We need a fusible plug-in switch for our overhead busway. It's a box that plugs into a duct outlet and feeds one machine through a three-pole switch and three fuses. Plant electricians work it from the floor with a hookstick or chain. Ratings are 240 V, 30 A continuous and 10 kA fault, with UL 98 spacings. Fuses are 14.3 x 50.8 mm, 250 V. Load wires are 14 to 8 AWG through a 3/4 conduit connector. It's for dry indoor plants only. We'd sell 1,500 a year, and I want it made for about $130 without fuses.

One person lifts it on a ladder, so 7.5 kg at most. Keep it within 360 mm along the duct, 230 mm across including the conduit connector, and 260 mm out from the duct face. Operating pull should stay under 150 N, but it must survive 250 N. Contact speed mustn't depend on the operator. The cover must stay shut while the switch is on, unless an electrician uses a tool. It must open at least 90 degrees and take a 40 N hand when open. With it open, a 50 N push inside mustn't switch on. It must lock off with an 8 mm padlock shackle. Nobody should plug it in or pull it out switched on, and earth must make first and break last.

The outlet is fixed. All bars are 6 mm thick, with edges 15 mm behind the duct face and 45 mm of depth free. Phase bars sit 40 mm apart across the duct. From the middle bar (across, along), in mm: earth bar (71, 23), guide slot 3 x 22 at (-61, -20), M5 tapped holes at (67, -244), (67, 39) and (-53, 39). The duct's edge runs at -81 across. Fixing screws mustn't drop out; people are underneath.

The designer's answer:

## What the brief turns into

- **Current.** 30 A through an 8 AWG lead (8.4 mm²) is 3.6 A/mm². Apart from the fuse links and the plant's load wires, every other phase conductor in the box is made larger.
- **Hookstick.** 250 N on a ring 86 mm from the handle's axis is 21.5 N·m. The ring stands 233 mm off the duct, so the box also feels 58 N·m. The feet are 120 mm apart across the duct, so the single foot on one side sees about 485 N.
- **Open cover.** 40 N at its edge is 40 x 0.31 = 12 N·m at the hinge.
- **Spacings.** UL 98 asks for 19 mm through air and 32 mm over surfaces between phases, and 12.7 mm to the box.

## Fitting switch and fuses on the duct

| Choice | Taken | Alternative and why it loses |
|---|---|---|
| Fuses | In line with the switch poles | Beside them: two bases of 125 mm make 250, over the 230 limit. Above them: 24 mm of base and 23 of clip and fuse make about 282, over 260 |
| Handle | On the cover | On the side wall: 45 mm of handle takes the width to about 245 |
| Contacts | Bridge with two gaps a pole | One gap of the same total opening needs about 16 mm of stroke, not 10; the crank would turn 48°, not 29° |
| Drive | Spring carried over centre | Direct linkage: the contacts move as slowly as the hand |
| Box sheet | 1.5 mm | 2 mm adds 0.30 m² x 0.5 mm x 7.85 = 1.2 kg, giving 7.8 kg |

The box is 180 x 305 x 168 mm. The poles keep the duct's 40 mm pitch from fingers to lugs, so no conductor crosses another.

## Meeting the duct in the right order

A steel guide finger reaches 38 mm behind the duct face. The earth finger's tips reach 36 mm and the phase tips 28.5 mm, so earth leads by 7.5 mm. All four fingers are alike: two bronze leaves riveted to a copper strap. The earth finger bolts under the floor; the phases sit on an insulator above it.

Three slotted M5 screws clamp Z-shaped feet to the duct. The foot holds each screw one way and an E-clip under the floor the other, and they draw back 8.5 mm. They are turned from inside the box, so the cover must be open and the switch normally off.

## Making the contacts independent of the hand

The handle turns 60°. A fork under the cover swings a U-shaped bail 64°. The bail's tail carries one end of the operating spring; the other end pushes a crank. On closing, a jaw on the bail pushes the crank the last few degrees to dead centre, with the tips still about 4 mm apart. From there the spring alone throws the crank through the rest of its 29°, on to its stop. On opening, the contact springs help the crank over while the tips are still pressed together, and the operating spring throws it back.

- **Operating spring:** 2.6 mm wire, 10.2 N/mm. It gives about 157 N at OFF and at most about 265 N near dead centre.
- **Stroke:** a 20 mm crank radius moves the heads 10.0 mm. Taking off 3.2 mm of overtravel leaves 6.8 mm a gap, or 6.5 with the rod's play.
- **Contact force:** each contact spring is squeezed 8 mm at 6.1 N/mm, so 49 N, or 24 N a tip.
- **Holding ON:** the operating spring gives 165 N x 35 mm = 5.8 N·m. The three contact springs push back with 146 N x 19.4 mm = 2.8 N·m.

One 6 mm cross rod carries the three heads. Static bending is 3.5 N·m over 21 mm³, or 165 MPa. Stopping the heads adds shock, so the rod is 42CrMo4 at 36 HRC. Each head slides on a fin of the line base and encloses both arcs.

The jaw also starts a stiff crank and keeps the handle from resting at OFF on welded contacts.

## Keeping hands out while it is live

- **Switch on:** a horn on the crank lies over the toe of a catch under the cover. It sits just behind the crank's pivot, so a tug on the cover presses the crank toward ON. A screwdriver in a round head turns the catch aside.
- **Cover open:** a sprung lever puts a pin under a spur of the bail. A 50 N push on the bail's web (33 mm radius) puts about 80 N on the pin, which loads the lever's leg in tension and can't turn it.
- **Handle and bail out of step:** the wide fork won't let the cover shut.
- **Padlocks:** 8.5 mm eyes in a hasp behind the handle arm and in the cover hook.
- **Still live on a live duct:** fingers, leads and line contacts. A clear shield covers the line terminals.

## Insulation between earthed steel and copper

Thermoset bases lift the terminals 24 mm above their pan. Barriers between poles rise 16 mm above the deck and run 3 mm past both ends of each base. Every terminal screw pulls metal against a brass insert, so no electrical joint relies on plastic staying tight.

## Materials and processes at 1,500 a year

Box-sized press dies would have to be paid off over few boxes against a $130 target, so the large steel pieces are laser-cut and bent. Dies and moulds go where counts multiply or the shape needs them.

| Pieces | Material | Process | What it asks |
|---|---|---|---|
| Wrap, sides, cover | DC01, 1.5 mm | Laser, bend where needed, weld, powder coat | Corner reliefs, 15 mm laps, masked earth spots |
| Handle, driver, bail, crank, levers, feet | S355, 3 mm | Laser, bend; zinc, powder on the feet | Inside radius of one thickness |
| Pivot posts, bush, mounting screws, release pin | 11SMnPb30 | Turn; mill slots and flats | Thread run-outs |
| Cross rod | 42CrMo4 | Turn, harden, temper, zinc | Plain bar with two grooves |
| Bases, insulator | Bakelite | Compression mould round inserts | 1° draft, half that on fins and cheeks |
| Chamber halves, six a box | BMC | Compression mould | One shape for both halves |
| Fixed contacts | Copper, silvered | Progressive die | Constant 12 mm strip |
| Straps, bridges | Copper, silvered | Laser, straps bent | Constant 2 mm sheet |
| Leaves, fuse clips | Phosphor bronze | Progressive die; multi-slide | Generous bends |
| Lugs | 6061-T6, tinned | Sawn extrusion, drilled, tapped | Constant section |

Bought: fuses, piano hinge, conduit connector and locknut, inserts, standoffs, rivets, E-clips, wave washer and standard screws.

## Building it from the floor up

1. Weld feet, guide, post plates, pins and sides to the wrap; coat; clip in the mounting screws.
2. Fit the finger insulator, earth finger and earth lug.
3. Build both bases on the pan outside the box, lower it in, connect the leads and fit the shield.
4. Fit interlock lever, hook and bail. Thread the heads on the cross rod in the crank and lower them over their fins.
5. Squeeze the operating spring on its guide, pin it, clip it on its two pins, then draw the pin.
6. Fit fuses and connector. Complete the cover, join its earth lead and rivet the hinge.

## Check against the brief

None of the four changes asked for below is in the model that follows, and it can't be released without them: each guards against a shock or an arc.

| Target | Verdict |
|---|---|
| 7.5 kg | Met: 6.6 kg |
| 360 x 230 x 260 mm | Met: 323 with the handle at mid-throw, 206 with screw heads and the connector's body, which leaves 24 for its undrawn compression nut, 235 |
| Outlet, fuses, wire, conduit | Met: on the outlet's centres within 0.2 mm and 38 mm deep of 45; 14.3 mm fuse clips, 6.5 mm lug bores, 28.2 mm conduit hole |
| 30 A continuous | To be tested for temperature rise |
| 10 kA | To be tested; relies on current-limiting fuses |
| UL 98 spacings | To be tested; about 33 mm over surfaces at the bases, but the leads' ring barrels must be measured in place |
| Hookstick or chain | Met: a 32 mm hole in each arm of the handle |
| Pull under 150 N | To be tested; estimate 120 N to close, greased |
| Survive 250 N | To be tested; stop stud 43 MPa, foot about 160 MPa in bending; the 1.5 mm floor that the foot is welded to must still be worked out |
| Contact speed free of the hand | To be tested |
| Cover held when on, tool release | Met by horn, catch and release pin |
| Opens 90° | Met: 100° |
| 40 N on open cover | To be tested; about 200 N at the stop |
| 50 N push can't switch on | To be tested |
| 8 mm padlock | Met: 8.5 mm eye, 10 mm handle hole |
| No plugging while on | Missed in part: the screws can be turned only with the cover open, so normally with the switch off, but until they are tight nothing stops the fingers going in or out with it on. An interlock that suits the fixed outlet must prevent both |
| Earth first, last | Missed if tilted: 7.5 mm lead when plugged in square, which a tilt of about 4° across the duct uses up. Earth must lead at any tilt that the guide allows, and be tested so. A 2 mm guide in a 3 mm slot allows far more than 4°, too much for a longer earth finger alone, so the tilt itself must be held, perhaps by longer tabs beside the duct; the buyer must say what room there is |
| Captive screws | Met: 8 mm stem over the foot's 5.5 mm hole, 11 mm clip under the floor's 9 mm hole |
| Dry indoor use | Met; nothing seals the box |
| $130 | Not costed, and must be before release; served by laser-cut steel, one chamber mould and four like fingers |

Two weak spots I don't accept. The fuse clips don't reject fuses that fail to limit current, so besides a label that names the right class, each fuse needs a class R rejection clip; the plant must then stock class R. On welded contacts a firm pull can spring the handle to OFF, where it could be padlocked, but released it should stand about 10° short. The drive must hold the handle short of OFF against a 250 N pull until the contacts part, and be tried on welded ones.

One more point stays open: the drive needs its grease. Pull and throw must be tried with the grease aged, and a greasing interval set from that.

design.py (build123d, millimetres) builds the pieces and their assembly, and ends with product, the parts list, where each made piece names the folder of its shop programs. Its other words: bodies: what moves as one, the first standing still; joins: how the copies of a body hold; joints: a tree, each at 0 in the pose drawn; after: joints that move first; holds_by: the pair that keeps a setting, or hand, or load; stops: copies that meet at the end of a range; followers: pushed along until they touch; springs: their two ends; order: each copy with the way it comes from, and how far; show: about six seconds of the product at work; stands: false if it is held, hung or bolted down; mounted: what a wall, door or bench holds; hosted: borne by the machine named in part_of; pushed: stays until it is moved on; part_of: the larger machine; seat: steadied by a rider; yearly: how many are made in a year; spec: the ratings, loads, sizes and flows of such a product; turn: leaves its place by turning; tools: tool points with their payload; harnesses: wires and cables with their ends, holds and runs, cut to length. Part 1 of 2:

FILE: design.py
"""Fusible bus plug switch, 30 A, 240 V, three poles. Drawn shut and switched off."""
from math import atan2, cos, degrees, hypot, radians, sin, tan

from build123d import *


# Box and cover; inside bend radii in steel and copper are one thickness
BOX_W, BOX_L, BOX_H = 180, 305, 168
SHEET, MID, THICK = 1.5, 2, 3
PLAY = 0.3
M5, M5_CLEAR = 5, 5.5
FLOOR = 60  # the box's underside, above the tip of the guide finger
TOP = FLOOR + BOX_H
WALL_X, WALL_H = BOX_W / 2 - SHEET, BOX_H - SHEET
LAP = 15  # spot-welded flanges
TAB_L, TAB_H = 60, 27  # alignment tabs
SKIRT, COVER_X, COVER_NEAR, COVER_FAR = 20, BOX_W / 2 + 3, -3.5, BOX_L + 3
HINGE_L, KNUCKLES, KNUCKLE_D, HINGE_PIN, LEAF_W, LEAF_T = 176, 27, 5.6, 3.2, 20, 1.2
HINGE_Y, HINGE_Z, COVER_SWING = SHEET + LEAF_T - KNUCKLE_D / 2, TOP - 23.5, 100
HINGE_RIVET_X, HINGE_RIVET_DROP, HINGE_RIVET_D = 63.5, 9.5, 6
PLATE_W, PLATE_L, PLATE_T, PLATE_Y, PLATE_HOLES = 130, 48, 0.5, 107, (121, 38)
FITTING_Y, FITTING_Z, FITTING_THREAD, FITTING_PITCH, FITTING_HOLE = 36, 56, 26.44, 1.814, 28.2  # trade size 3/4

# An arm under the cover meets the lip of a bracket; a lead between two studs earths the cover
ARM_X, ARM_L, ARM_DROP, TOE_Y, TOE_W, LIP_X, LIP_NEAR, LIP_FAR = 72, 160, 65, 5, 20, 75, 48, 78
LIP_Z = HINGE_Z + TOE_Y * sin(radians(COVER_SWING)) - ARM_DROP * cos(radians(COVER_SWING))
BOND_X, BOND_Y, BOND_DROP, BOND_FLANGE = 30, 20, 38, 1

# Face toward the busway, which no standard fixes
FOOT_X, FOOT_Y, FOOT_W, FOOT_H, FOOT_SCREW = 70, 11, 20, 22, 10
FEET = [(FOOT_X, FOOT_Y, 0), (FOOT_X, BOX_L - FOOT_Y, 0), (-FOOT_X, BOX_L - FOOT_Y, 180)]
FOOT_AT = [Pos(x, y, FLOOR) * Rot(Z=a) for x, y, a in FEET]
STEM_D, STEM_L, STEM_BACK = 8, 25, 8.5  # the mounting screws end inside the box and draw back flush with the feet
GUIDE_X, GUIDE_Y = -68, 235
PITCH = 40  # from pole to pole
POLES = (-PITCH, 0, PITCH)
FINGER_X, FINGER_Y, FINGER_SCREW, FINGER_RIVETS, FINGER_T = -7, 255, 15, (-10, -19), 1.2
SHROUD_W, SHROUD_L, SHROUD_H = 3 * PITCH + 3, 28, 21
INSULATOR_BOLTS = [(-12, 24), (12, -24)]

# Handle and the driver under it
PIVOT_Y, THROW = 212, 60
HANDLE_W, HANDLE_FOOT, HANDLE_RISE, HANDLE_SLOPE, HANDLE_END = 50, 27, 39, 52, 107
RING_AT, RING_D, LOCK_D = 86, 32, 10
LOCK_HOLES = [(0, 15, 19), (180, 15, 19), (180, -15, 14), (180, -15, 31)]  # arm, across it, up it
HASP_W, HASP_OFF, HASP_ROOT, EYE_D = 16, 11, 30, 8.5  # an eye behind the first of them locks the switch off
HANDLE_AT = Pos(0, PIVOT_Y) * Rot(Z=-THROW / 2)
TIE_R, SPACER_D = 15, 8
HANDLE_Z, DRIVER_Z = TOP + 2.5, TOP - SHEET - MID
SPACER_H, WAVE_T, WAVE_GAP = HANDLE_Z - DRIVER_Z, 0.2, 0.8  # a wave washer holds the handle while the cover is open
FORK_R, FORK_GAP, FORK_W, FORK_H = 36, 23, 76, 32
STUD_D, STUD_L, STOP_R, STOP_ANGLES = 6, 12, 35, (210, 265)
PRESSER = (71, 193)
STUDS = [(STOP_R * cos(radians(a)), PIVOT_Y + STOP_R * sin(radians(a))) for a in STOP_ANGLES] + [PRESSER]

# Quick-make, quick-break drive, greased at every pivot and sliding face
# The fork swings the bail, and the bail's tail carries the operating spring across the crank's dead centre.
HEAD_Y, CRANK_Z = 229.5, FLOOR + 117
BAIL_X, BAIL_Y, BAIL_SWING, WEB_R, WEB_W, ANCHOR_R, ANCHOR_ANGLE = 81, HEAD_Y - 25, 32, 33, 18, 63, 183
CRANK_X, SWING, ROD_R, TOGGLE_R, SECTOR_R, CRANK_BACK, HORN_R = 73, 14.5, 20, 45, 22, 28, 27
CRANK_Y, ROD_Z = HEAD_Y + ROD_R * cos(radians(SWING)), CRANK_Z + ROD_R * sin(radians(SWING))
ROD_D, ROD_ENDS = 6, (-BAIL_X - THICK, CRANK_X + 5.5)
CLIP_D, CLIP_T, GROOVE, CLIP_X = 5, 0.7, 0.8, CRANK_X + THICK + PLAY  # for DIN 6799 clips
POST_D, POST_HEAD, HEAD_H, PILOT_D, PILOT_L = 10, 15, 2.2, 7, THICK - 0.2
POST_HOLE, PAD_X = POST_D + PLAY, WALL_X - THICK  # the face of the plates that carry the posts
STRUT_X, STRUT_W, STRUT_SHOULDER, STRUT_SLIDE, COLLAR_D, COLLAR_L = 67, 13, 15.5, 12, 15, 2
TOGGLE_Y, TOGGLE_Z = CRANK_Y - TOGGLE_R * cos(radians(SWING)), CRANK_Z + TOGGLE_R * sin(radians(SWING))
ANCHOR_Y, ANCHOR_Z = BAIL_Y + ANCHOR_R * cos(radians(ANCHOR_ANGLE + BAIL_SWING)), CRANK_Z + ANCHOR_R * sin(radians(ANCHOR_ANGLE + BAIL_SWING))
STRUT_L = hypot(TOGGLE_Y - ANCHOR_Y, TOGGLE_Z - ANCHOR_Z)
STRUT_ANGLE = degrees(atan2(TOGGLE_Z - ANCHOR_Z, TOGGLE_Y - ANCHOR_Y))
SEAT_AT = COLLAR_D / 2 + THICK
MAIN_SPRING = dict(wire=2.6, outer=20, active_coils=8.5, free_length=60, fitted_length=STRUT_L - STRUT_SHOULDER - SEAT_AT, ends="closed")

# Pan, bases and poles
STANDOFF_H, STANDOFF_D = 25, 7.1
STANDOFFS = [(x, y) for x in (-71, 71) for y in (128, 262)]
PAN_W, PAN_NEAR, PAN_FAR, PAN_Z = 158, 120, 276, FLOOR + STANDOFF_H
BASE_W, BASE_H, DECK, WALL, BARRIER_H, EAR_X, EAR_H, DRAFT = 3 * PITCH + 5, 24, 4, 3, 16, 70, 5, 1
BARRIER_OUT, FINGER_BARRIER_L = 3, 40  # barriers reach so far that the phases lie 32 apart over surfaces (UL 98, 250 V)
DECK_Z = PAN_Z + MID + BASE_H
INSERT_FLATS, INSERT_L, BOSS_D = 9, 8, 16  # every terminal is clamped on a brass insert, metal to metal
BAR_W, BAR_T, CONTACT_H, CONTACT_Y, CONTACT_GAP, TERMINAL_Y = 12, 2, 28, 19, 13, 34
TIP_D, TIP_H, TIP_Y = 7, 1.5, 10.5
WIPE, HEAD_CLEAR = 3.2, 1  # a head's travel after the tips meet; its room round the contacts
FIN_T, FIN_H, FIN_SLOT = 4, 24, 5  # each head hangs on the cross rod and slides on a fin of the base
STROKE = 2 * (ROD_Z - CRANK_Z)
HEAD_Z = DECK_Z + CONTACT_H + 2 * TIP_H - WIPE + STROKE  # the bridge's seat
HEAD_ROD = ROD_Z - HEAD_Z
HALF_T, HUB_L, HEAD_SKIRT, HEAD_SCREWS, BRIDGE_L = 9.5, PITCH / 2 - PLAY, 24, [(-12, 14), (12, 14)], 30
# 25 N a tip when closed holds 7.5 kA peak; of a 10 kA fault the fuses let 6.5 kA through at most
CONTACT_SPRING = dict(wire=1.2, outer=10, active_coils=5, free_length=20, fitted_length=15, ends="closed")
FUSE_D, FUSE_L, FERRULE_L = 14.3, 50.8, 12.7  # UL 248 classes H, K and R, 250 V, 30 A
SPRING_T, JAW_W, JAW_Z, JAW_SPAN, SQUEEZE = 0.8, 11, 14, 37, 0.5
FUSE_Y, FUSE_Z = HEAD_Y - TERMINAL_Y - JAW_SPAN / 2, DECK_Z + BAR_T + JAW_Z
LOAD_Y, LOAD_BASE_Y = FUSE_Y - JAW_SPAN / 2, 150
LUG_W, LUG_H, LUG_TANG, LUG_SCREW, LUG_BORE, LUG_BORE_Z = 15, 20, BAR_T, -17, 6.5, 7.5  # for 14 to 8 AWG
LUG_BLOCK, BAR_END, KEY_H, EARTH = 12, 7, 5.5, (55, 85)
EARTH_FINGER = (64, BOX_L - FOOT_Y - (FOOT_W + BAR_W + PLAY) / 2)  # under the floor, so it leads the phases; a bracket keeps it from turning
EARTH_BOLT = (EARTH_FINGER[0] + FINGER_SCREW, EARTH_FINGER[1])

# Hook, catch and interlock lever have the same sprung tail
TAIL_L, TAIL_W, TAIL_STOP, TAIL_EYE, PIN_D, PIVOT_D, PIVOT_SPIGOT = 32, 18, 16, (27, -3), 4, 8, 6
PIN_NECK, PIN_NECK_L, SPIGOT_D, SPIGOT_L, SPRING_OFF = 2.8, 1.5, 3, 1.4, 6.2  # the spring's loops lie in the necks of two pins
RETURN_SPRING = dict(wire=0.7, outer=6, active_coils=20, free_length=24, fitted_length=34, ends="hooks")
LOOP_PAST = (PIN_NECK + RETURN_SPRING["wire"]) / 2
HOOK_Z, HOOK_SWING, HOOK_W, HOOK_NOSE, HOOK_JOG = FLOOR + 118, 7, 16, 4.5, 5.5
HOOK_OFF = 12  # the pivot lies under the nose, so that a pull on the cover cannot cam it aside
RELEASE, RELEASE_HEAD, RELEASE_FLATS, CATCH_SWING, CATCH_W = (-74, 220), 15.5, 7, 16, 28
UNDER = DRIVER_Z - PLAY  # upper face of the catch
LEVER_Y, LEVER_Z, LEVER_SWING, LEVER_LEG, BLOCK_D, SPUR_R = BAIL_Y + 21, TOP - STUD_L - THICK / 2, 18, 29, 5, 28
EARTH_KEYS = [(EARTH[0] + way * (LUG_W + PIN_D + PLAY) / 2, EARTH[1] + LUG_SCREW) for way in (-1, 1)]  # two pins flank the earth lug

UP = (Align.CENTER, Align.CENTER, Align.MIN)
DOWN = (Align.CENTER, Align.CENTER, Align.MAX)
CUT = Mode.SUBTRACT


def polar(r, angle):
    return r * cos(radians(angle)), r * sin(radians(angle))


def bent(points, t, radius=None):
    """Section of a bent strip, from the corners of its middle line."""
    with BuildSketch() as section:
        with BuildLine():
            FilletPolyline(*points, radius=radius or 1.5 * t)
        trace(line_width=t)
    return section.sketch


def patch(x0, y0, x1, y1, r=0):
    """A rectangle between two corners."""
    with BuildSketch() as shape:
        with Locations(((x0 + x1) / 2, (y0 + y1) / 2)):
            Rectangle(abs(x1 - x0), abs(y1 - y0))
        if r:
            fillet(shape.vertices(), r)
    return shape.sketch


def rounds(d, *places):
    with BuildSketch() as shape:
        with Locations(*places):
            Circle(d / 2)
    return shape.sketch


def gape(swing, d, near, far):
    """The wedge that a pin of diameter d sweeps, so many degrees to each side of the x axis."""
    corners = [(Rot(Z=way * swing) * Pos(r, way * d / 2)).position for way, r in ((-1, near), (-1, far), (1, far), (1, near))]
    with BuildSketch() as shape:
        Polygon(*corners, align=None)
    return shape.sketch


def tail_holes(swing):
    """The stop slot and the hole for the spring's pin."""
    with BuildSketch() as shape:
        SlotArc(Edge.make_circle(TAIL_STOP, start_angle=-swing / 2 + 0.5, end_angle=swing / 2 - 0.5), PIN_D + PLAY)
        add(rounds(SPIGOT_D + 0.1, TAIL_EYE))
    return shape.sketch


def pin_holes(stop, anchor):
    return rounds(PIN_D, stop) + rounds(SPIGOT_D + 0.1, anchor)


def tail_pins(place, stop_angle, eye):
    """Where the stop pin and the spring's anchor stand."""
    return [(place * Pos(polar(TAIL_STOP, stop_angle))).position, (eye * Pos(0, 2 * LOOP_PAST - RETURN_SPRING["fitted_length"])).position]


HOOK_AT = Plane((-HOOK_OFF, BOX_L - SHEET - THICK - PLAY / 2, HOOK_Z), x_dir=(-1, 0, 0), z_dir=(0, 1, 0)).location
CATCH_AT = Pos(*RELEASE, UNDER - THICK)
LEVER_AT = Pos(WALL_X - THICK - PLAY / 2, LEVER_Y, LEVER_Z) * Plane.YZ.location
TAIL_PINS = [place * Pos(*TAIL_EYE, THICK) * Rot(Z=pull) for place, pull in ((HOOK_AT, 0), (CATCH_AT, 170), (LEVER_AT, 20))]
HOOK_PINS = tail_pins(HOOK_AT, HOOK_SWING / 2, TAIL_PINS[0])
CATCH_PINS = tail_pins(CATCH_AT, -CATCH_SWING / 2, TAIL_PINS[1])
LEVER_PINS = tail_pins(LEVER_AT, 1 - LEVER_SWING / 2, TAIL_PINS[2])
BLOCK_AT = polar(LEVER_LEG, LEVER_SWING - 90)


def make_wrap():
    """Near wall, floor and far wall in one, with laps for the sides."""
    m, flat, near_h = SHEET / 2, WALL_X - 2 * SHEET, HINGE_Z - FLOOR - KNUCKLE_D / 2 - PLAY
    laps = bent([(m - WALL_X, LAP), (m - WALL_X, m), (WALL_X - m, m), (WALL_X - m, LAP)], SHEET)
    with BuildPart() as wrap:
        with BuildSketch(Plane.YZ):
            add(bent([(m, near_h), (m, m), (BOX_L - m, m), (BOX_L - m, WALL_H)], SHEET))
        extrude(amount=flat, both=True)
        for place, height in ((Pos(0, 0), near_h), (Pos(0, BOX_L) * Rot(Z=180), WALL_H)):
            with BuildSketch(Plane.XY.offset(2 * SHEET)):
                add(place * laps)
            extrude(amount=height - 2 * SHEET)
        with BuildSketch(Plane.XZ.offset(-2 * SHEET)):
            add(laps)
        extrude(amount=4 * SHEET - BOX_L)
        for x in (flat, -WALL_X):  # mitres
            with BuildSketch(Plane.YZ.offset(x)):
                with Locations(Rot(Z=45), Pos(BOX_L, 0) * Rot(Z=-45)):
                    Rectangle(4 * LAP, 2**0.5)
                with Locations((0, 0), (BOX_L, 0)):
                    Rectangle(4 * SHEET + 2, 4 * SHEET + 2)
            extrude(amount=2 * SHEET, mode=CUT)
        with BuildSketch():
            with Locations((0, FINGER_Y)):
                RectangleRounded(SHROUD_W + 1, SHROUD_L + 1, 3)
                add(rounds(M5_CLEAR, *INSULATOR_BOLTS))
            add(rounds(STANDOFF_D, *STANDOFFS))
            add(rounds(M5_CLEAR, EARTH, EARTH_BOLT))
            add(rounds(PIN_D, *EARTH_KEYS))
            add(rounds(STEM_D + 1, *[at * Pos(-FOOT_SCREW, 0, -FLOOR) for at in FOOT_AT]))
        extrude(amount=SHEET, mode=CUT)
        with BuildSketch(Plane.XZ):
            add(rounds(HINGE_RIVET_D + 0.2, *[(s * HINGE_RIVET_X, HINGE_Z - FLOOR - HINGE_RIVET_DROP) for s in (-1, 1)]))
        extrude(amount=-SHEET, mode=CUT)
        with BuildSketch(Plane.XZ.offset(-BOX_L)):
            add(rounds(PIVOT_SPIGOT + 0.1, (-HOOK_OFF, HOOK_Z - FLOOR)))
            add(pin_holes(*[(p.X, p.Z - FLOOR) for p in HOOK_PINS]))
        extrude(amount=SHEET, mode=CUT)
    return wrap.part


POSTS = [(y, CRANK_Z - FLOOR) for y in (BAIL_Y, CRANK_Y)]


def make_left_side():
    with BuildPart() as side:
        with BuildSketch():
            add(patch(0, 0, BOX_L, WALL_H))
            for y in (0, BOX_L - TAB_L):
                add(patch(y, -TAB_H, y + TAB_L, 10, 3))
            add(rounds(FITTING_HOLE, (FITTING_Y, FITTING_Z)), mode=CUT)
            add(rounds(M5_CLEAR, *POSTS), mode=CUT)
        extrude(amount=SHEET)
    return side.part


def make_right_side():
    with BuildPart() as side:
        with BuildSketch():
            add(patch(0, 0, BOX_L, WALL_H, 1))
            add(rounds(M5_CLEAR, *POSTS), mode=CUT)
            add(rounds(PIVOT_SPIGOT + 0.1, (LEVER_Y, LEVER_Z - FLOOR)), mode=CUT)
            add(pin_holes(*[(p.Y, p.Z - FLOOR) for p in LEVER_PINS]), mode=CUT)
        extrude(amount=SHEET)
    return side.part


def make_post_plate():  # locates both pivots and the stop, and takes the operating spring's thrust off the thin wall
    z = CRANK_Z - FLOOR
    with BuildPart() as plate:
        with BuildSketch():
            add(patch(BAIL_Y - 12, z - SECTOR_R - 12, CRANK_Y + 12, z, 3))
            add(rounds(18, *POSTS))
            add(rounds(PILOT_D + 0.1, *POSTS), mode=CUT)
            add(rounds(POST_D + 0.1, (CRANK_Y, z - SECTOR_R)), mode=CUT)
        extrude(amount=THICK)
    return plate.part


def make_stop_bracket():
    x, lip = PAD_X + THICK / 2, THICK / 2
    with BuildPart() as bracket:
        with BuildSketch(Plane.XZ):
            add(bent([(x, -40), (x, lip), (LIP_X, lip)], THICK))
        extrude(amount=LIP_FAR - LIP_NEAR)
    return bracket.part


def make_cover_stop():  # drawn about the hinge's axis
    m, roof, rear = MID / 2, TOP - SHEET - HINGE_Z, TOE_Y + 5
    with BuildPart() as arm:
        with BuildSketch(Plane.XZ.offset(-ARM_L)):
            add(bent([(14, roof - m), (0, roof - m), (0, roof - 14)], MID))
        extrude(amount=ARM_L - rear)
        with BuildSketch(Plane.YZ):
            Polygon((rear, roof - 14), (rear, -ARM_DROP), (rear + 15, -ARM_DROP), (rear + 40, -10), (ARM_L, roof - 14), align=None)
        extrude(amount=m, both=True)
        with BuildSketch(Plane.XY.offset(-ARM_DROP)):
            add(bent([(0, rear), (0, TOE_Y - m), (9.5, TOE_Y - m)], MID))
        extrude(amount=TOE_W)
    return arm.part


def cover_holes():
    """What cover and bearing plate share: two pivots, two curved slots, two stop studs."""
    with BuildSketch() as shape:
        add(rounds(POST_HOLE, (0, PIVOT_Y), RELEASE))
        add(rounds(STUD_D + 0.1, *STUDS[:2]))
        with Locations(Pos(0, PIVOT_Y), Pos(0, PIVOT_Y) * Rot(Z=180)):
            SlotArc(Edge.make_circle(TIE_R, start_angle=-THROW / 2, end_angle=THROW / 2), SPACER_D + 1.5)
    return shape.sketch


def make_cover():
    m, bend = SHEET / 2, 2 * SHEET
    length, middle = COVER_FAR - COVER_NEAR, (COVER_FAR + COVER_NEAR) / 2
    with BuildPart() as cover:
        with BuildSketch(Plane.YZ):
            add(bent([(COVER_NEAR + m, -SKIRT), (COVER_NEAR + m, -m), (COVER_FAR - m, -m), (COVER_FAR - m, -SKIRT)], SHEET))
        extrude(amount=COVER_X - bend, both=True)
        with BuildSketch(Plane.XZ.offset(-middle)):
            add(bent([(m - COVER_X, -SKIRT), (m - COVER_X, -m), (COVER_X - m, -m), (COVER_X - m, -SKIRT)], SHEET))
        extrude(amount=length / 2 - bend, both=True)
        with BuildSketch(Plane.XY.offset(-SKIRT)):  # the skirts run on to close the corners
            with Locations((0, middle)):
                with GridLocations(0, length - SHEET, 1, 2):
                    Rectangle(2 * COVER_X, SHEET)
                with GridLocations(2 * COVER_X - SHEET, 0, 2, 1):
                    Rectangle(SHEET, length - 2 * SHEET - 1)
        extrude(amount=SKIRT - bend - 1)
        with BuildSketch():
            add(cover_holes())
            add(rounds(STUD_D + 0.1, PRESSER))
            with Locations(HANDLE_AT * Pos(LOCK_HOLES[0][1], HASP_ROOT + 7)):
                Rectangle(HASP_W + 2 * PLAY, 5.5)
            add(patch(-HOOK_W / 2 - 0.5, BOX_L - 11.5, HOOK_W / 2 + 8, BOX_L - 4.5, 1))
            with Locations((0, PLATE_Y)), GridLocations(*PLATE_HOLES, 2, 2):
                Circle(1.05)
        extrude(amount=-SHEET, mode=CUT)
    return cover.part


def make_bearing_plate():  # its hasp rises through the cover, parallel to the handle's far arm
    _, across, up = LOCK_HOLES[0]
    eye = Pos(across, HANDLE_FOOT, SPACER_H + THICK / 2) * Rot(X=HANDLE_SLOPE) * Pos(0, up, -HASP_OFF)
    _, y, z = (eye * Pos(0, HASP_W / 2)).position
    with BuildPart() as hasp:
        with BuildSketch(Plane.YZ.offset(across)):
            add(bent([(HASP_ROOT - 4, MID / 2), (y - (z - MID / 2) / tan(radians(HANDLE_SLOPE)), MID / 2), (y, z)], MID))
        extrude(amount=HASP_W / 2, both=True)
        fillet(hasp.edges().filter_by(Axis(eye)).group_by(Axis.Z)[-1], 5)
        with Locations(eye):
            Cylinder(EYE_D / 2, 2 * MID, mode=CUT)
    with BuildPart() as plate:
        with BuildSketch():
            add(patch(RELEASE[0] - 10, PIVOT_Y - 45, 35, PIVOT_Y + 42, 4))
            add(HANDLE_AT * patch(-BOX_W, HASP_ROOT, BOX_W, BOX_W) & patch(0, 0, BOX_W, BOX_L), mode=CUT)
            add(cover_holes(), mode=CUT)
            add(pin_holes(*[(p.X, p.Y) for p in CATCH_PINS]), mode=CUT)
        extrude(amount=MID)
        add(HANDLE_AT * hasp.part)
    return plate.part


def make_rating_plate():
    with BuildPart() as plate:
        with BuildSketch():
            RectangleRounded(PLATE_W, PLATE_L, 2)
            with GridLocations(*PLATE_HOLES, 2, 2):
                Circle(1.05, mode=CUT)
        extrude(amount=PLATE_T)
    return plate.part


def make_mounting_bracket():
    m = THICK / 2
    with BuildPart() as foot:
        with BuildSketch(Plane.XZ):
            add(bent([(16, -m), (0, -m), (0, m - FOOT_H), (-FOOT_SCREW - 7.5, m - FOOT_H)], THICK))
        extrude(amount=FOOT_W / 2, both=True)
        with Locations((-FOOT_SCREW, 0, 0)):
            Hole(M5_CLEAR / 2)
    return foot.part


def make_guide_finger():  # longer than the phase fingers, so that it finds the outlet first
    with BuildPart() as finger:
        with BuildSketch(Plane.XZ):
            add(bent([(-17, -MID / 2), (0, -MID / 2), (0, -FLOOR)], MID))
        extrude(amount=10, both=True)
        chamfer(finger.edges().filter_by(Axis.X).group_by(Axis.Z)[0], 6)
    return finger.part


def make_handle():
    m, knee = THICK / 2, HANDLE_FOOT + HANDLE_RISE / tan(radians(HANDLE_SLOPE))
    half = [(HANDLE_FOOT, m), (knee, m + HANDLE_RISE), (HANDLE_END + 1, m + HANDLE_RISE)]
    with BuildPart() as handle:
        with BuildSketch(Plane.YZ):
            add(bent([(-y, z) for y, z in reversed(half)] + half, THICK))
        extrude(amount=HANDLE_W / 2, both=True)
        with BuildSketch():
            SlotOverall(2 * HANDLE_END, 2 * HANDLE_W, rotation=90)
            add(rounds(RING_D, (0, RING_AT), (0, -RING_AT)), mode=CUT)
            add(rounds(M5_CLEAR, (TIE_R, 0), (-TIE_R, 0)), mode=CUT)
            Circle(2.05, mode=CUT)
        extrude(amount=HANDLE_RISE + 2 * THICK, mode=Mode.INTERSECT)
        for arm, across, up in LOCK_HOLES:
            with Locations(Rot(Z=arm) * Pos(across, HANDLE_FOOT, m) * Rot(X=HANDLE_SLOPE) * Pos(0, up)):
                Cylinder(LOCK_D / 2, 2 * THICK, mode=CUT)
    return handle.part


def make_driver():
    m, g, middle = THICK / 2, FORK_GAP / 2, (BAIL_Y - PIVOT_Y) / cos(radians(THROW / 2))
    with BuildPart() as driver:
        with BuildSketch():
            Circle(TIE_R + 8)
            Polygon((0, -15), (20, -30), (25, middle - FORK_W / 2), (25, middle + FORK_W / 2), (0, 15), align=None)
            for way, angle in zip((-1, 1), STOP_ANGLES):  # lobes that meet the stop studs
                add(patch(0, way * STUD_D / 2, STOP_R + 4, way * 15, 2), rotation=angle + way * THROW / 2)
            add(rounds(M5_CLEAR, (TIE_R, 0), (-TIE_R, 0)), mode=CUT)
            Circle(2.05, mode=CUT)
            add(patch(25, -FORK_W, FORK_R, FORK_W), mode=CUT)
        extrude(amount=-THICK)
        with BuildSketch(Plane.XZ.offset(-middle)):  # so wide that the cover won't shut if handle and bail disagree
            add(bent([(25, -m), (FORK_R - m, -m), (FORK_R - m, -FORK_H)], THICK))
        extrude(amount=FORK_W / 2, both=True)
        with BuildSketch(Plane.YZ.offset(FORK_R)), Locations((middle, 0)):  # the fork, flared to find the bail
            add(patch(-g, -2 * FORK_H, g, -12, 1))
            Polygon((-g - 3, -FORK_H), (g + 3, -FORK_H), (g, 4 - FORK_H), (-g, 4 - FORK_H), align=None)
        extrude(amount=-THICK, mode=CUT)
    return driver.part


def two_arms(left, right):
    """The room of a U-shaped piece, from the outlines of its arms."""
    with BuildPart() as room:
        for outline, way in ((left, -1), (right, 1)):
            with BuildSketch(Plane.YZ):
                add(outline)
                Circle(POST_HOLE / 2, mode=CUT)
            extrude(amount=way * WALL_X)
    return room.part


def make_bail():  # drawn at mid-travel
    x, top, w = BAIL_X + THICK / 2, WEB_R - THICK / 2, WEB_W / 2
    free = BAIL_SWING - degrees(atan2(ROD_Z - CRANK_Z, HEAD_Y - BAIL_Y))
    spur = LEVER_Z - LEVER_LEG + BLOCK_D / 2 + 0.8 - CRANK_Z
    with BuildSketch() as left:
        add(patch(-w, -12, w, 2 * WEB_R, 6))
        add(patch(-w, -13, ANCHOR_R + 10, 13, 9), rotation=ANCHOR_ANGLE)
        add(gape(free, ROD_D + 16, 6, 34))  # a jaw that overtakes the cross rod, so that the handle can't rest at OFF on welded contacts
        add(gape(free, ROD_D + 0.5, 20, 40), mode=CUT)
        add(rounds(PIVOT_D + 0.1, polar(ANCHOR_R, ANCHOR_ANGLE)), mode=CUT)
    with BuildSketch() as right:
        Circle(SPUR_R)  # a spur that meets the interlock's pin
        add(patch(0, spur, SPUR_R, SPUR_R), rotation=-BAIL_SWING, mode=Mode.INTERSECT)
        add(patch(-w, -12, w, 2 * WEB_R, 6))
        add(patch(0, 0, 16, 20))
    with BuildPart() as bail:
        with BuildSketch(Plane.XZ):
            add(bent([(-x, -40), (-x, top), (x, top), (x, -40)], THICK))
        extrude(amount=2 * ANCHOR_R, both=True)
        add(two_arms(left.sketch, right.sketch), mode=Mode.INTERSECT)
    return bail.part


def make_crank():  # drawn at mid-travel
    x, back, low = CRANK_X + THICK / 2, CRANK_BACK + THICK / 2, -SECTOR_R - 5
    with BuildSketch() as right:
        add(patch(-ROD_R - 8, -8, 0, 8, 6))
        add(patch(-10, -11, 2 * CRANK_BACK, 11, 2))
        add(patch(-20, low, 20, 0, 3))
        add(gape(SWING, POST_D, SECTOR_R - 4.5, 40), rotation=-90, mode=CUT)  # its flanks meet the stop post
        add(rounds(ROD_D + 0.1, (-ROD_R, 0)), mode=CUT)
    with BuildSketch() as left:
        add(right.sketch)
        add(patch(-TOGGLE_R, -7, -ROD_R, 7))
        add(rounds(14, (-TOGGLE_R, 0)))
        with Locations(Rot(Z=-SWING)):  # a horn holds the cover's catch just behind the pivot, so a pull only presses the switch on
            Polygon((5, 0), (16, 0), (16, HORN_R + 2), (10, HORN_R + 8), (-8, HORN_R + 8), (-8, HORN_R + 2), (-3, HORN_R), (5, HORN_R), align=None)
        add(rounds(ROD_D + 0.1, (-ROD_R, 0)), mode=CUT)
        add(rounds(PIVOT_SPIGOT + 0.1, (-TOGGLE_R, 0)), mode=CUT)
    with BuildPart() as crank:
        with BuildSketch():
            add(bent([(-x, -60), (-x, back), (x, back), (x, -60)], THICK))
        extrude(amount=45, both=True)
        add(two_arms(left.sketch, right.sketch), mode=Mode.INTERSECT)
    return crank.part


def make_cross_rod():
    with BuildPart() as rod:
        with Locations((0, 0, ROD_ENDS[0])):
            Cylinder(ROD_D / 2, ROD_ENDS[1] - ROD_ENDS[0], align=UP)
        chamfer(rod.edges().filter_by(GeomType.CIRCLE), 0.5)
        with BuildSketch(Plane.XZ):
            for way in (-1, 1):
                add(patch(CLIP_D / 2, way * CLIP_X, ROD_D, way * (CLIP_X + GROOVE)))
        revolve(axis=Axis.Z, mode=CUT)
    return rod.part


def make_spring_guide():  # its slot slides on the toggle pin, at the origin
    with BuildPart() as guide:
        with BuildSketch():
            add(patch(-STRUT_W / 2, -8, STRUT_W / 2, STRUT_L + 7, 5))
            add(patch(-10, STRUT_L - STRUT_SHOULDER, 10, STRUT_L - STRUT_SHOULDER + 7, 1))
            add(rounds(ROD_D + 0.2, (0, STRUT_L)), mode=CUT)
            with Locations((0, (STRUT_SLIDE - 1) / 2)):
                SlotCenterToCenter(STRUT_SLIDE + 1, ROD_D + 1, rotation=90, mode=CUT)
            add(rounds(3, (0, STRUT_SLIDE + 7)), mode=CUT)  # a fitter's pin here cages the squeezed spring and its seat
        extrude(amount=THICK / 2, both=True)
    return guide.part


def make_spring_seat():
    with BuildPart() as seat:
        with BuildSketch():
            Circle(10)
            Rectangle(THICK + PLAY, STRUT_W + PLAY, mode=CUT)
        extrude(amount=THICK)
    return seat.part


def stepped(*steps):
    """A round piece from z = 0 upward; each step is a diameter and a length."""
    with BuildPart() as piece:
        z = 0
        for d, length in steps:
            with Locations((0, 0, z)):
                Cylinder(d / 2, length, align=UP)
            z += length
        rims = piece.edges().filter_by(GeomType.CIRCLE).sort_by(Axis.Z)
        chamfer(rims[-1], 0.3)
    return piece.part


def bored(steps, bore):
    with BuildPart() as piece:
        add(stepped(*steps))
        Hole(bore / 2)
    return piece.part


def post_steps(arm):
    """Head, journal and pilot of a post for an arm so far from the middle."""
    return [(POST_HEAD, HEAD_H), (POST_D, PAD_X - arm + 2 * PLAY), (PILOT_D, PILOT_L)]


def clipped(d, length):
    """A journal that ends in the groove for an E-clip."""
    return [(d, length), (CLIP_D, GROOVE), (d, CLIP_LAND)]


def overall(steps):
    return sum(length for _, length in steps)


JOURNAL_L, CLIP_LAND = THICK + PLAY, 1.2
SHORT_STEPS, LONG_STEPS = post_steps(BAIL_X), post_steps(CRANK_X)
STOP_STEPS = [(POST_D, PILOT_L), (14, PAD_X - CRANK_X - THICK - 1.5), (POST_D, THICK + 2.5)]
ANCHOR_STEPS = [(PIVOT_D, PILOT_L), (POST_D, BAIL_X - STRUT_X - JOURNAL_L / 2), *clipped(ROD_D, JOURNAL_L)]
TOGGLE_STEPS = [(PIVOT_SPIGOT, PILOT_L), (COLLAR_D, CRANK_X - STRUT_X - JOURNAL_L / 2), *clipped(ROD_D, JOURNAL_L + COLLAR_L)]
PIVOT_STEPS = [(PIVOT_SPIGOT, SPIGOT_L), *clipped(PIVOT_D, JOURNAL_L)]
BLOCK_STEPS = [(BLOCK_D, 5), (PIN_D, PILOT_L)]
COLLAR_STEPS, COLLAR_BORE = [(COLLAR_D, COLLAR_L)], ROD_D + 0.1
STEM_LOW = FOOT_H - THICK - STEM_BACK - GROOVE
SCREW_STEPS = [(STEM_D, STEM_L - STEM_LOW - GROOVE), (CLIP_D, GROOVE), (STEM_D, STEM_LOW), (3.8, 1.5), (M5, 8.5)]
BUSH_STEPS, BUSH_BORE = [(20, HANDLE_Z - TOP - WAVE_GAP), (POST_D, TOP - DRIVER_Z + WAVE_GAP)], 4.2
RELEASE_H, SLOT_W, SLOT_H, STEM_SLOT = 2, 1.5, 0.8, 2
RELEASE_STEPS = [(RELEASE_HEAD, RELEASE_H), (POST_D, TOP - UNDER + THICK - 0.3), (4.6, 1.5), (6, 6)]


def pin_steps(loop):
    """Spigot, body, neck and head of a welded pin that holds a spring's loop so far off the sheet."""
    return [(SPIGOT_D, SPIGOT_L), (4.4, loop - PIN_NECK_L / 2), (PIN_NECK, PIN_NECK_L), (4.4, 1)]


TAIL_STEPS, SPRING_STEPS = pin_steps(SPRING_OFF - THICK), pin_steps(SPRING_OFF + PLAY / 2)


def make_tail_stud():
    return stepped(*TAIL_STEPS)


def make_spring_stud():
    return stepped(*SPRING_STEPS)


def make_spring_anchor():
    return stepped(*ANCHOR_STEPS)


def make_toggle_collar():
    return bored(COLLAR_STEPS, COLLAR_BORE)


def make_toggle_pin():
    return stepped(*TOGGLE_STEPS)


def make_pivot_pin():
    return stepped(*PIVOT_STEPS)


def make_blocking_pin():
    return stepped(*BLOCK_STEPS)


def make_stop_post():
    return stepped(*STOP_STEPS)


def make_short_post():
    return bored(SHORT_STEPS, M5)


def make_long_post():
    return bored(LONG_STEPS, M5)


def make_handle_bush():
    return bored(BUSH_STEPS, BUSH_BORE)


def make_release_pin():
    with BuildPart() as pin:
        add(stepped(*RELEASE_STEPS))
        Box(2 * RELEASE_HEAD, SLOT_W, SLOT_H, align=UP, mode=CUT)
        with Locations((0, 0, RELEASE_H + TOP - UNDER)), GridLocations(0, RELEASE_FLATS + 4, 1, 2):
            Box(RELEASE_HEAD, 4, THICK, align=UP, mode=CUT)  # the flats turn the catch
    return pin.part


def make_mounting_screw():
    with BuildPart() as screw:
        add(stepped(*SCREW_STEPS))
        Box(2 * STEM_D, SLOT_W, STEM_SLOT, align=UP, mode=CUT)
    return screw.part


STUD_HEAD, STUD_CROWN, STUD_RIM, STUD_H = 12, 7, 0.4, 1.5


def make_stud():
    with BuildPart() as stud:
        with BuildSketch(Plane.XZ):
            Polygon((0, -STUD_H), (STUD_CROWN / 2, -STUD_H), (STUD_HEAD / 2, -STUD_RIM), (STUD_HEAD / 2, 0), (0, 0), align=None)
        revolve(axis=Axis.Z)
        add(stepped((STUD_D, STUD_L)))
    return stud.part


def make_cover_hook():
    m, w, seat = THICK / 2, HOOK_W / 2, TOP - HOOK_Z + 2 * PLAY
    with BuildPart() as hook:
        with BuildSketch(Plane.YZ):
            add(bent([(-20, m), (20, m), (34, m - HOOK_JOG), (80, m - HOOK_JOG)], THICK))
        extrude(amount=TAIL_L + 1, both=True)
        with BuildSketch():
            add(patch(-HOOK_OFF - w, -TAIL_W / 2, TAIL_L, TAIL_W / 2, 3))
            with Locations((-HOOK_OFF, 0)):
                add(patch(-w, 0, w, seat + w))
                add(rounds(HOOK_W, (0, seat + w)))
                ramp = polar(w, 35)
                Polygon((0, seat), (w + HOOK_NOSE, seat), (w + HOOK_NOSE, seat + 2), (ramp[0], seat + w + ramp[1]), align=None)
                add(rounds(EYE_D, (0, seat + w)), mode=CUT)  # for a padlock
            Circle((PIVOT_D + PLAY) / 2, mode=CUT)
            add(tail_holes(HOOK_SWING), mode=CUT)
        extrude(amount=10, both=True, mode=Mode.INTERSECT)
    return hook.part


def make_cover_catch():  # its toe lies under the crank's horn until the contacts are open
    m, leg, toe = THICK / 2, CRANK_Y - RELEASE[1], CRANK_Z + HORN_R - 0.6 - CATCH_AT.position.Z
    with BuildPart() as catch:
        with BuildSketch(Plane.YZ.offset(-5)):
            add(bent([(CATCH_W / 2 - 4, m), (leg + m, m), (leg + m, toe - 10)], THICK))
        extrude(amount=20)
        with BuildSketch(Plane.XZ.offset(-leg)):
            add(patch(-10, toe, 3, toe + 11, 1))
            Polygon((-5, toe - 2), (-5, toe - 10), (3, toe - 10), align=None)  # a ramp, to shut the cover with the switch on
        extrude(amount=-THICK, mode=CUT)
        with BuildSketch():
            add(patch(-10, -CATCH_W / 2, TAIL_L, CATCH_W / 2, 4))
            add(rounds(POST_D + 0.2, (0, 0)) & patch(-POST_D, -RELEASE_FLATS / 2 - 0.1, POST_D, RELEASE_FLATS / 2 + 0.1), mode=CUT)
            add(tail_holes(CATCH_SWING), mode=CUT)
        extrude(amount=THICK)
    return catch.part


def make_interlock_lever():  # its pin swings under the bail's spur when the cover lifts
    m, pad = THICK / 2, PRESSER[1] - LEVER_Y
    with BuildPart() as lever:
        with BuildSketch():
            add(patch(-TAIL_W / 2, -TAIL_W / 2, TAIL_L, TAIL_W / 2, 3))
            add(patch(pad - 8, -17, 3, -7))
            add(patch(-6, -LEVER_LEG - 6, 6, 0, 5), rotation=LEVER_SWING)
            add(rounds(PIN_D + 0.1, BLOCK_AT), mode=CUT)
            Circle((PIVOT_D + PLAY) / 2, mode=CUT)
            add(tail_holes(LEVER_SWING + 2), mode=CUT)
        extrude(amount=THICK)
        with BuildSketch(Plane.YZ.offset(pad)):
            add(bent([(-10, m), (0, m), (0, -20)], THICK))
        extrude(amount=8, both=True)
    return lever.part


def terminal_insert(bore=M5):
    """Hexagon with a waist; it hangs under z = 0."""
    with BuildPart() as insert:
        add(Pos(Z=-INSERT_L) * hexagon(INSERT_FLATS, INSERT_L, bore))
        add(Pos(Z=-INSERT_L / 2 - 1.25) * tube(BOSS_D, INSERT_FLATS - 1.5, 2.5), mode=CUT)
    return insert.part


def with_inserts(moulding, places):
    """The moulding with a boss under its deck round each insert."""
    with BuildPart() as piece:
        add(moulding)
        with BuildSketch(*[Plane(at * Pos(Z=-DECK) * Rot(X=180)) for at in places]):
            Circle(BOSS_D / 2)
        extrude(amount=INSERT_L - DECK, taper=DRAFT)
        with Locations(*places):
            add(terminal_insert(0), mode=CUT)
    return piece.part


def moulded_base(length):
    """A hollow plinth with a cell under each pole and barriers between them."""
    with BuildPart() as base:
        with BuildSketch():
            RectangleRounded(BASE_W, length, 4)
        extrude(amount=BASE_H, taper=DRAFT)
        with BuildSketch():
            SlotOverall(2 * EAR_X + 16, 16)
        extrude(amount=EAR_H, taper=DRAFT)
        with BuildSketch():  # the two between the poles stand out beyond both ends
            with GridLocations(PITCH, 0, 2, 1):
                RectangleRounded(WALL + 1, length + 2 * BARRIER_OUT, 1.5)
        extrude(amount=BASE_H + BARRIER_H, taper=DRAFT)
        with BuildSketch():
            with GridLocations(PITCH, 0, 3, 1):
                RectangleRounded(PITCH - WALL, length - 2 * WALL - 1, 2)
        extrude(amount=BASE_H - DECK, taper=DRAFT, mode=CUT)
        with BuildSketch(Plane.XY.offset(BASE_H)):
            with GridLocations(3 * PITCH, 0, 2, 1):
                RectangleRounded(WALL, length - 8, 1)
        extrude(amount=BARRIER_H, taper=DRAFT)
        with Locations((EAR_X, 0), (-EAR_X, 0)):
            Hole(M5_CLEAR / 2)
    return base.part


def ribs(width, length, *places, high=1.5):
    """Pairs of ribs that locate a bar or clip of this width."""
    with BuildPart() as pairs:
        with BuildSketch():
            with Locations(*places), GridLocations(width + 0.2 + 2, 0, 2, 1):
                Rectangle(2, length)
        extrude(amount=high, taper=DRAFT)
    return pairs.part


LINE_BASE_L, LOAD_BASE_L, SHIELD_POSTS = 92, 44, [(-PITCH / 2, 36), (PITCH / 2, 36)]
FINGER_INSERTS = [Pos(x + FINGER_X + FINGER_SCREW, 0, DECK) for x in POLES]
LINE_INSERTS = [Pos(x, y, BASE_H) for y in (TERMINAL_Y, -TERMINAL_Y) for x in POLES]
LOAD_INSERTS = [Pos(x, LOAD_Y - LOAD_BASE_Y, BASE_H) for x in POLES]


def make_line_base():
    across = [Pos(x, 0) * Rot(Z=90) for x in POLES]
    with BuildPart() as base:
        add(moulded_base(LINE_BASE_L))
        with Locations((0, 0, BASE_H)):  # ribs hold each contact on four sides, and each clip on two
            add(ribs(BAR_W, 16, *[(x, way * (TERMINAL_Y - 3)) for x in POLES for way in (-1, 1)]))
            add(ribs(2 * (TERMINAL_Y + BAR_END), 8, *across))
            add(ribs(2 * (CONTACT_Y - BAR_T - 2.2), 8, *across, high=KEY_H))
            add(ribs(LUG_W, JAW_W + 1, *[(x, -TERMINAL_Y) for x in POLES], high=KEY_H))
        with BuildSketch(Plane.XY.offset(BASE_H)), GridLocations(PITCH, 0, 3, 1):
            Rectangle(2 * HALF_T + WALL, FIN_T)
        extrude(amount=FIN_H, taper=DRAFT / 2)
        chamfer(base.edges().group_by(Axis.Z)[-1].filter_by(Axis.X), 1)
        with BuildSketch(Plane.XY.offset(BASE_H)), GridLocations(PITCH, 0, 3, 1), GridLocations(2 * (HALF_T + PLAY) + WALL, 0, 2, 1):
            RectangleRounded(WALL, 12, 1)  # a cheek at each end of a fin
        extrude(amount=FIN_H, taper=DRAFT / 2)
        with BuildSketch(Plane.XY.offset(BASE_H)):
            add(rounds(8, *SHIELD_POSTS))
        extrude(amount=BARRIER_H, taper=DRAFT)
        with BuildSketch(Plane.XY.offset(BASE_H + BARRIER_H)):
            add(rounds(3.1, *SHIELD_POSTS))
        extrude(amount=-10, mode=CUT)
    return with_inserts(base.part, LINE_INSERTS)


def make_load_base():
    with BuildPart() as base:
        add(moulded_base(LOAD_BASE_L))
        add(Pos(Z=BASE_H) * ribs(LUG_W, 29, *[(x, 0) for x in POLES], high=KEY_H))
    return with_inserts(base.part, LOAD_INSERTS)


def make_finger_insulator():
    with BuildPart() as block:
        with BuildSketch():
            RectangleRounded(SHROUD_W + 8, 64, 5)
        extrude(amount=DECK, taper=DRAFT)
        with BuildSketch(Plane.YX):
            RectangleRounded(SHROUD_L, SHROUD_W, 3)
        extrude(amount=SHROUD_H, taper=DRAFT)
        with BuildSketch(Plane.XY.offset(-SHROUD_H)):
            with GridLocations(PITCH, 0, 3, 1):
                RectangleRounded(PITCH - WALL, SHROUD_L - 2 * WALL, 2)
        extrude(amount=SHROUD_H, taper=DRAFT, mode=CUT)
        with BuildSketch(Plane.XY.offset(DECK)):
            with GridLocations(PITCH, 0, 4, 1):
                RectangleRounded(WALL, FINGER_BARRIER_L, 1)
        extrude(amount=12, taper=DRAFT)
        add(Pos(Z=DECK) * ribs(BAR_W, 10, *[Pos(x + FINGER_X + FINGER_SCREW + 1, 0) * Rot(Z=90) for x in POLES]))
        with BuildSketch():
            with Locations(*[(x + FINGER_X, 0) for x in POLES]):
                RectangleRounded(BAR_W + 1, BAR_W + 1, 1)
            add(rounds(M5_CLEAR, *INSULATOR_BOLTS))
        extrude(amount=DECK, taper=DRAFT, mode=CUT)
    return with_inserts(block.part, FINGER_INSERTS)


def make_chamber_half():
    """Two alike close round a bridge; the middle wall parts the two arcs and lifts the bridge; the hubs space the heads on the rod."""
    inner, outer, roof = CONTACT_Y + HEAD_CLEAR, CONTACT_Y + 3.5, BAR_T + CONTACT_SPRING["fitted_length"]
    side = [(outer, -HEAD_SKIRT), (outer, 6), (17, 19), (9, 22), (9, HEAD_ROD + 8)]
    pocket, middle, deep = CONTACT_SPRING["outer"] / 2 + 0.5, CONTACT_GAP / 2 - HEAD_CLEAR, BAR_W / 2 + 2 * PLAY
    mouth, throat, flare = -HEAD_SKIRT - 1, 2 - HEAD_SKIRT, 1.5
    with BuildPart() as rooms:
        with BuildSketch():
            Polygon((middle - flare, mouth), (inner + flare, mouth), (inner, throat), (inner, PLAY), (middle, PLAY), (middle, throat), align=None)
            mirror(about=Plane.YZ)
            add(patch(-BRIDGE_L / 2 - PLAY, -0.05, BRIDGE_L / 2 + PLAY, BAR_T + WIPE + 1.25))
        extrude(amount=HALF_T, taper=DRAFT / 2)
        with BuildSketch(Plane.YZ):
            Polygon((mouth, 0), (roof, 0), (roof, deep), (throat, deep), (mouth, deep + flare), align=None)
        extrude(amount=outer, both=True, mode=Mode.INTERSECT)
    with BuildPart() as half:
        with BuildSketch() as outline:
            Polygon(*side, *[(-x, y) for x, y in reversed(side)], align=None)
            fillet(outline.vertices().filter_by_position(Axis.Y, 0, 60), 3)
            add(patch(-FIN_SLOT / 2, mouth - 1, FIN_SLOT / 2, -3, 1), mode=CUT)
        extrude(amount=HALF_T, taper=DRAFT)
        with BuildSketch():
            add(rounds(ROD_D + 7, (0, HEAD_ROD)))
        extrude(amount=HUB_L, taper=DRAFT)
        add(rooms.part, mode=CUT)
        with BuildSketch():
            add(patch(-pocket, BAR_T, pocket, roof + 0.03))
        extrude(amount=pocket, taper=DRAFT / 2, mode=CUT)
        with BuildSketch():
            add(rounds(ROD_D + 2 * PLAY, (0, HEAD_ROD)))
            add(rounds(3.5, *HEAD_SCREWS))
        extrude(amount=HUB_L, taper=DRAFT / 2, mode=CUT)
    return half.part


def make_fixed_contact():
    m = BAR_T / 2
    with BuildPart() as contact:
        with BuildSketch(Plane.YZ):
            add(bent([(TERMINAL_Y + BAR_END, m), (CONTACT_Y - m, m), (CONTACT_Y - m, CONTACT_H - m), (CONTACT_GAP / 2, CONTACT_H - m)], BAR_T))
        extrude(amount=BAR_W / 2, both=True)
        with Locations((0, TERMINAL_Y)):
            Hole(M5_CLEAR / 2)
    return contact.part


def make_bridge():
    with BuildPart() as bridge:
        with BuildSketch():
            RectangleRounded(BAR_W, BRIDGE_L, 1.5)
        extrude(amount=BAR_T)
    return bridge.part


def make_contact_tip():
    with BuildPart() as tip:
        Cylinder(TIP_D / 2, TIP_H, align=UP)
        chamfer(tip.edges().sort_by(Axis.Z)[-1], 0.3)
    return tip.part


def make_finger_strap():
    with BuildPart() as strap:
        with BuildSketch(Plane.XZ):
            add(bent([(FINGER_SCREW + BAR_END, BAR_T / 2), (0, BAR_T / 2), (0, FINGER_RIVETS[1] - 6)], BAR_T))
        extrude(amount=BAR_W / 2, both=True)
        with Locations((FINGER_SCREW, 0)):
            Hole(M5_CLEAR / 2)
        with Locations(*[Pos(Z=z) * Rot(Y=90) for z in FINGER_RIVETS]):
            Hole(1.55)
    return strap.part


def make_finger_leaf():  # a pair stands 3 open and grips a bus bar of 6 with 30 N
    x = (BAR_T + FINGER_T) / 2
    with BuildPart() as leaf:
        with BuildSketch(Plane.XZ):
            add(bent([(x, -4), (x, -27), (x + 3, -33), (x + 0.5, -49), (x + 3.5, -56)], FINGER_T, 2.5 * FINGER_T))
        extrude(amount=BAR_W / 2, both=True)
        with Locations(*[Pos(Z=z) * Rot(Y=90) for z in FINGER_RIVETS]):
            Hole(1.55)
    return leaf.part


def make_fuse_clip():  # for a 30 A ferrule, with an end stop; its foot is as wide as a lug
    m, tight, seat = SPRING_T / 2, 2.5 * SPRING_T, (FUSE_D + SPRING_T) / 2
    wide = seat / cos(radians(15)) - SQUEEZE
    rise, neck = polar(4, 15)
    jaw = [(LUG_W / 2 - 0.2, m), (wide - neck, JAW_Z - rise), (wide, JAW_Z), (wide - neck, JAW_Z + rise), (wide, JAW_Z + rise + 4)]
    with BuildPart() as clip:
        with BuildSketch(Plane.XZ):
            add(bent([(0, m), *jaw], SPRING_T, [tight, tight, seat, tight]))
            mirror(about=Plane.YZ)
        extrude(amount=JAW_W / 2, both=True)
        with BuildSketch(Plane.YZ):
            stop = (FUSE_L + 2.4 - JAW_SPAN) / 2 + m
            add(bent([(0, m), (stop, m), (stop, JAW_Z + 3)], SPRING_T, tight + SPRING_T))
        extrude(amount=3, both=True)
        Hole(M5_CLEAR / 2)
    return clip.part


def make_lug():
    with BuildPart() as lug:
        with BuildSketch(Plane.YZ):
            add(patch(LUG_SCREW, 0, BAR_END, LUG_TANG))
            add(patch(LUG_SCREW - LUG_BLOCK / 2, 0, LUG_SCREW + LUG_BLOCK / 2, LUG_H))
        extrude(amount=LUG_W / 2, both=True)
        with Locations(Pos(Z=LUG_BORE_Z) * Rot(X=90)):
            Hole(LUG_BORE / 2)
        with Locations((0, LUG_SCREW, LUG_BORE_Z)):
            Cylinder(3, LUG_H, align=UP, mode=CUT)
        Hole(M5_CLEAR / 2)
    return lug.part


BASE_SCREWS = [(x, y) for y in (HEAD_Y, LOAD_BASE_Y) for x in (-EAR_X, EAR_X)]


def make_pan():
    with BuildPart() as pan:
        with BuildSketch():
            add(patch(-PAN_W / 2, PAN_NEAR, PAN_W / 2, PAN_FAR, 5))
            add(rounds(M5_CLEAR, *STANDOFFS, *BASE_SCREWS), mode=CUT)
            add(rounds(24, *[(at.position.X, FINGER_Y) for at in FINGER_INSERTS]), mode=CUT)  # air over the fingers' live screws
        extrude(amount=MID)
    return pan.part


def make_shield():  # over the line terminals and leads
    with BuildPart() as shield:
        with BuildSketch() as outline:
            add(patch(-PAN_W / 2, CONTACT_Y + 5, PAN_W / 2, BOX_L - HEAD_Y - 11))
            chamfer(outline.vertices(), 4)
            for way in (-1, 1):  # a screwdriver passes to the far mounting screws
                add(patch(way * (FOOT_X - FOOT_SCREW - 7), BOX_L - FOOT_Y - HEAD_Y - 7, way * PAN_W, BOX_L), mode=CUT)
            add(rounds(4, *SHIELD_POSTS), mode=CUT)
        extrude(amount=SHEET)
    return shield.part


def tube(outer, bore, length):
    with BuildPart() as piece:
        Cylinder(outer / 2, length, align=UP)
        Hole(bore / 2)
    return piece.part


def coil(spring):
    return tube(spring["outer"], spring["outer"] - 2 * spring["wire"], spring["fitted_length"])


def make_operating_spring():
    return coil(MAIN_SPRING)


def make_contact_spring():
    return coil(CONTACT_SPRING)


def make_return_spring():
    wire, outer, length = (RETURN_SPRING[size] for size in ("wire", "outer", "fitted_length"))
    loop, bore, coils = (outer - wire) / 2, outer - 2 * wire, 0.7 * outer
    with BuildPart() as spring:
        add(Pos(Z=coils) * tube(outer, bore, length - 2 * coils))
        with BuildSketch(Plane.XZ):
            with Locations((0, loop), (0, length - loop)):
                Circle(outer / 2)
                Circle(bore / 2, mode=CUT)
        extrude(amount=wire / 2, both=True)
        Box(2 * outer, 2 * outer, length, align=UP, mode=Mode.INTERSECT)
    return spring.part


# Bought parts
def hinge_leaf(way):
    """Way -1 hangs inside the near wall and holds the pin; way 1 stands inside the cover's skirt. The ends are notched."""
    r, step = KNUCKLE_D / 2, HINGE_L / KNUCKLES
    with BuildPart() as leaf:
        with BuildSketch(Plane.YZ):
            face = (SHEET if way < 0 else COVER_NEAR + SHEET) - HINGE_Y
            add(patch(face, 0, face + LEAF_T, way * LEAF_W))
        extrude(amount=HINGE_L / 2 - 3, both=True)
        Cylinder(r, HINGE_L, rotation=(0, 90, 0))
        with GridLocations(2 * step, 0, (KNUCKLES + way) // 2, 1):
            Box(step + 0.4, KNUCKLE_D + 0.5, KNUCKLE_D + 0.5, mode=CUT)
        if way < 0:
            Cylinder(HINGE_PIN / 2, HINGE_L, rotation=(0, 90, 0))
            with Locations(*[Pos(s * HINGE_RIVET_X, 0, -HINGE_RIVET_DROP) * Rot(X=90) for s in (-1, 1)]):
                Hole(HINGE_RIVET_D / 2 + 0.1)
        else:
            Cylinder(HINGE_PIN / 2 + 0.03, HINGE_L, rotation=(0, 90, 0), mode=CUT)
    return leaf.part


def rivet(d, grip):
    r, h = 0.875 * d, 0.6 * d
    with BuildPart() as piece:
        with BuildSketch(Plane.XZ):
            with BuildLine():
                TangentArc((0, h), (r, 0), tangent=(1, 0))
                Polyline((r, 0), (d / 2, 0), (d / 2, -grip), (r, -grip))
                TangentArc((0, -grip - h), (r, -grip), tangent=(1, 0))
                Line((0, -grip - h), (0, h))
            make_face()
        revolve(axis=Axis.Z)
    return piece.part

def pan_screw(d, length):
    head, height = {3: (5.6, 2.4), 3.5: (6.6, 2.9), 5: (9.5, 3.7)}[d]
    with BuildPart() as screw:
        Cylinder(head / 2, height, align=UP)
        fillet(screw.edges().sort_by(Axis.Z)[-1], 0.55 * height)
        Cylinder(d / 2, length, align=DOWN)
        with Locations(Pos(Z=height), Pos(Z=height) * Rot(Z=90)):
            Box(0.9 * d, 0.2 * d, height / 2, align=DOWN, mode=CUT)
    return screw.part


def hexagon(flats, height, bore=0):
    with BuildPart() as piece:
        with BuildSketch():
            RegularPolygon(flats / 2, 6, major_radius=False)
        extrude(amount=height)
        if bore:
            Hole(bore / 2)
    return piece.part


def nylon_nut(d):
    flats, metal, height = {3: (5.5, 2.4, 4), 5: (8, 4.7, 6.2)}[d]
    with BuildPart() as nut:
        add(hexagon(flats, metal, d))
        add(tube(flats - 0.5, d, height))
    return nut.part


def wave_washer():
    wave = (WAVE_GAP - WAVE_T) / 2
    rims = [Edge.make_spline([(*polar(r, a), wave + wave * cos(radians(3 * a))) for a in range(0, 360, 10)], periodic=True) for r in (5.1, 8)]
    with BuildPart() as washer:
        extrude(Face.make_surface_from_curves(*rims), amount=WAVE_T, dir=(0, 0, 1))
    return washer.part
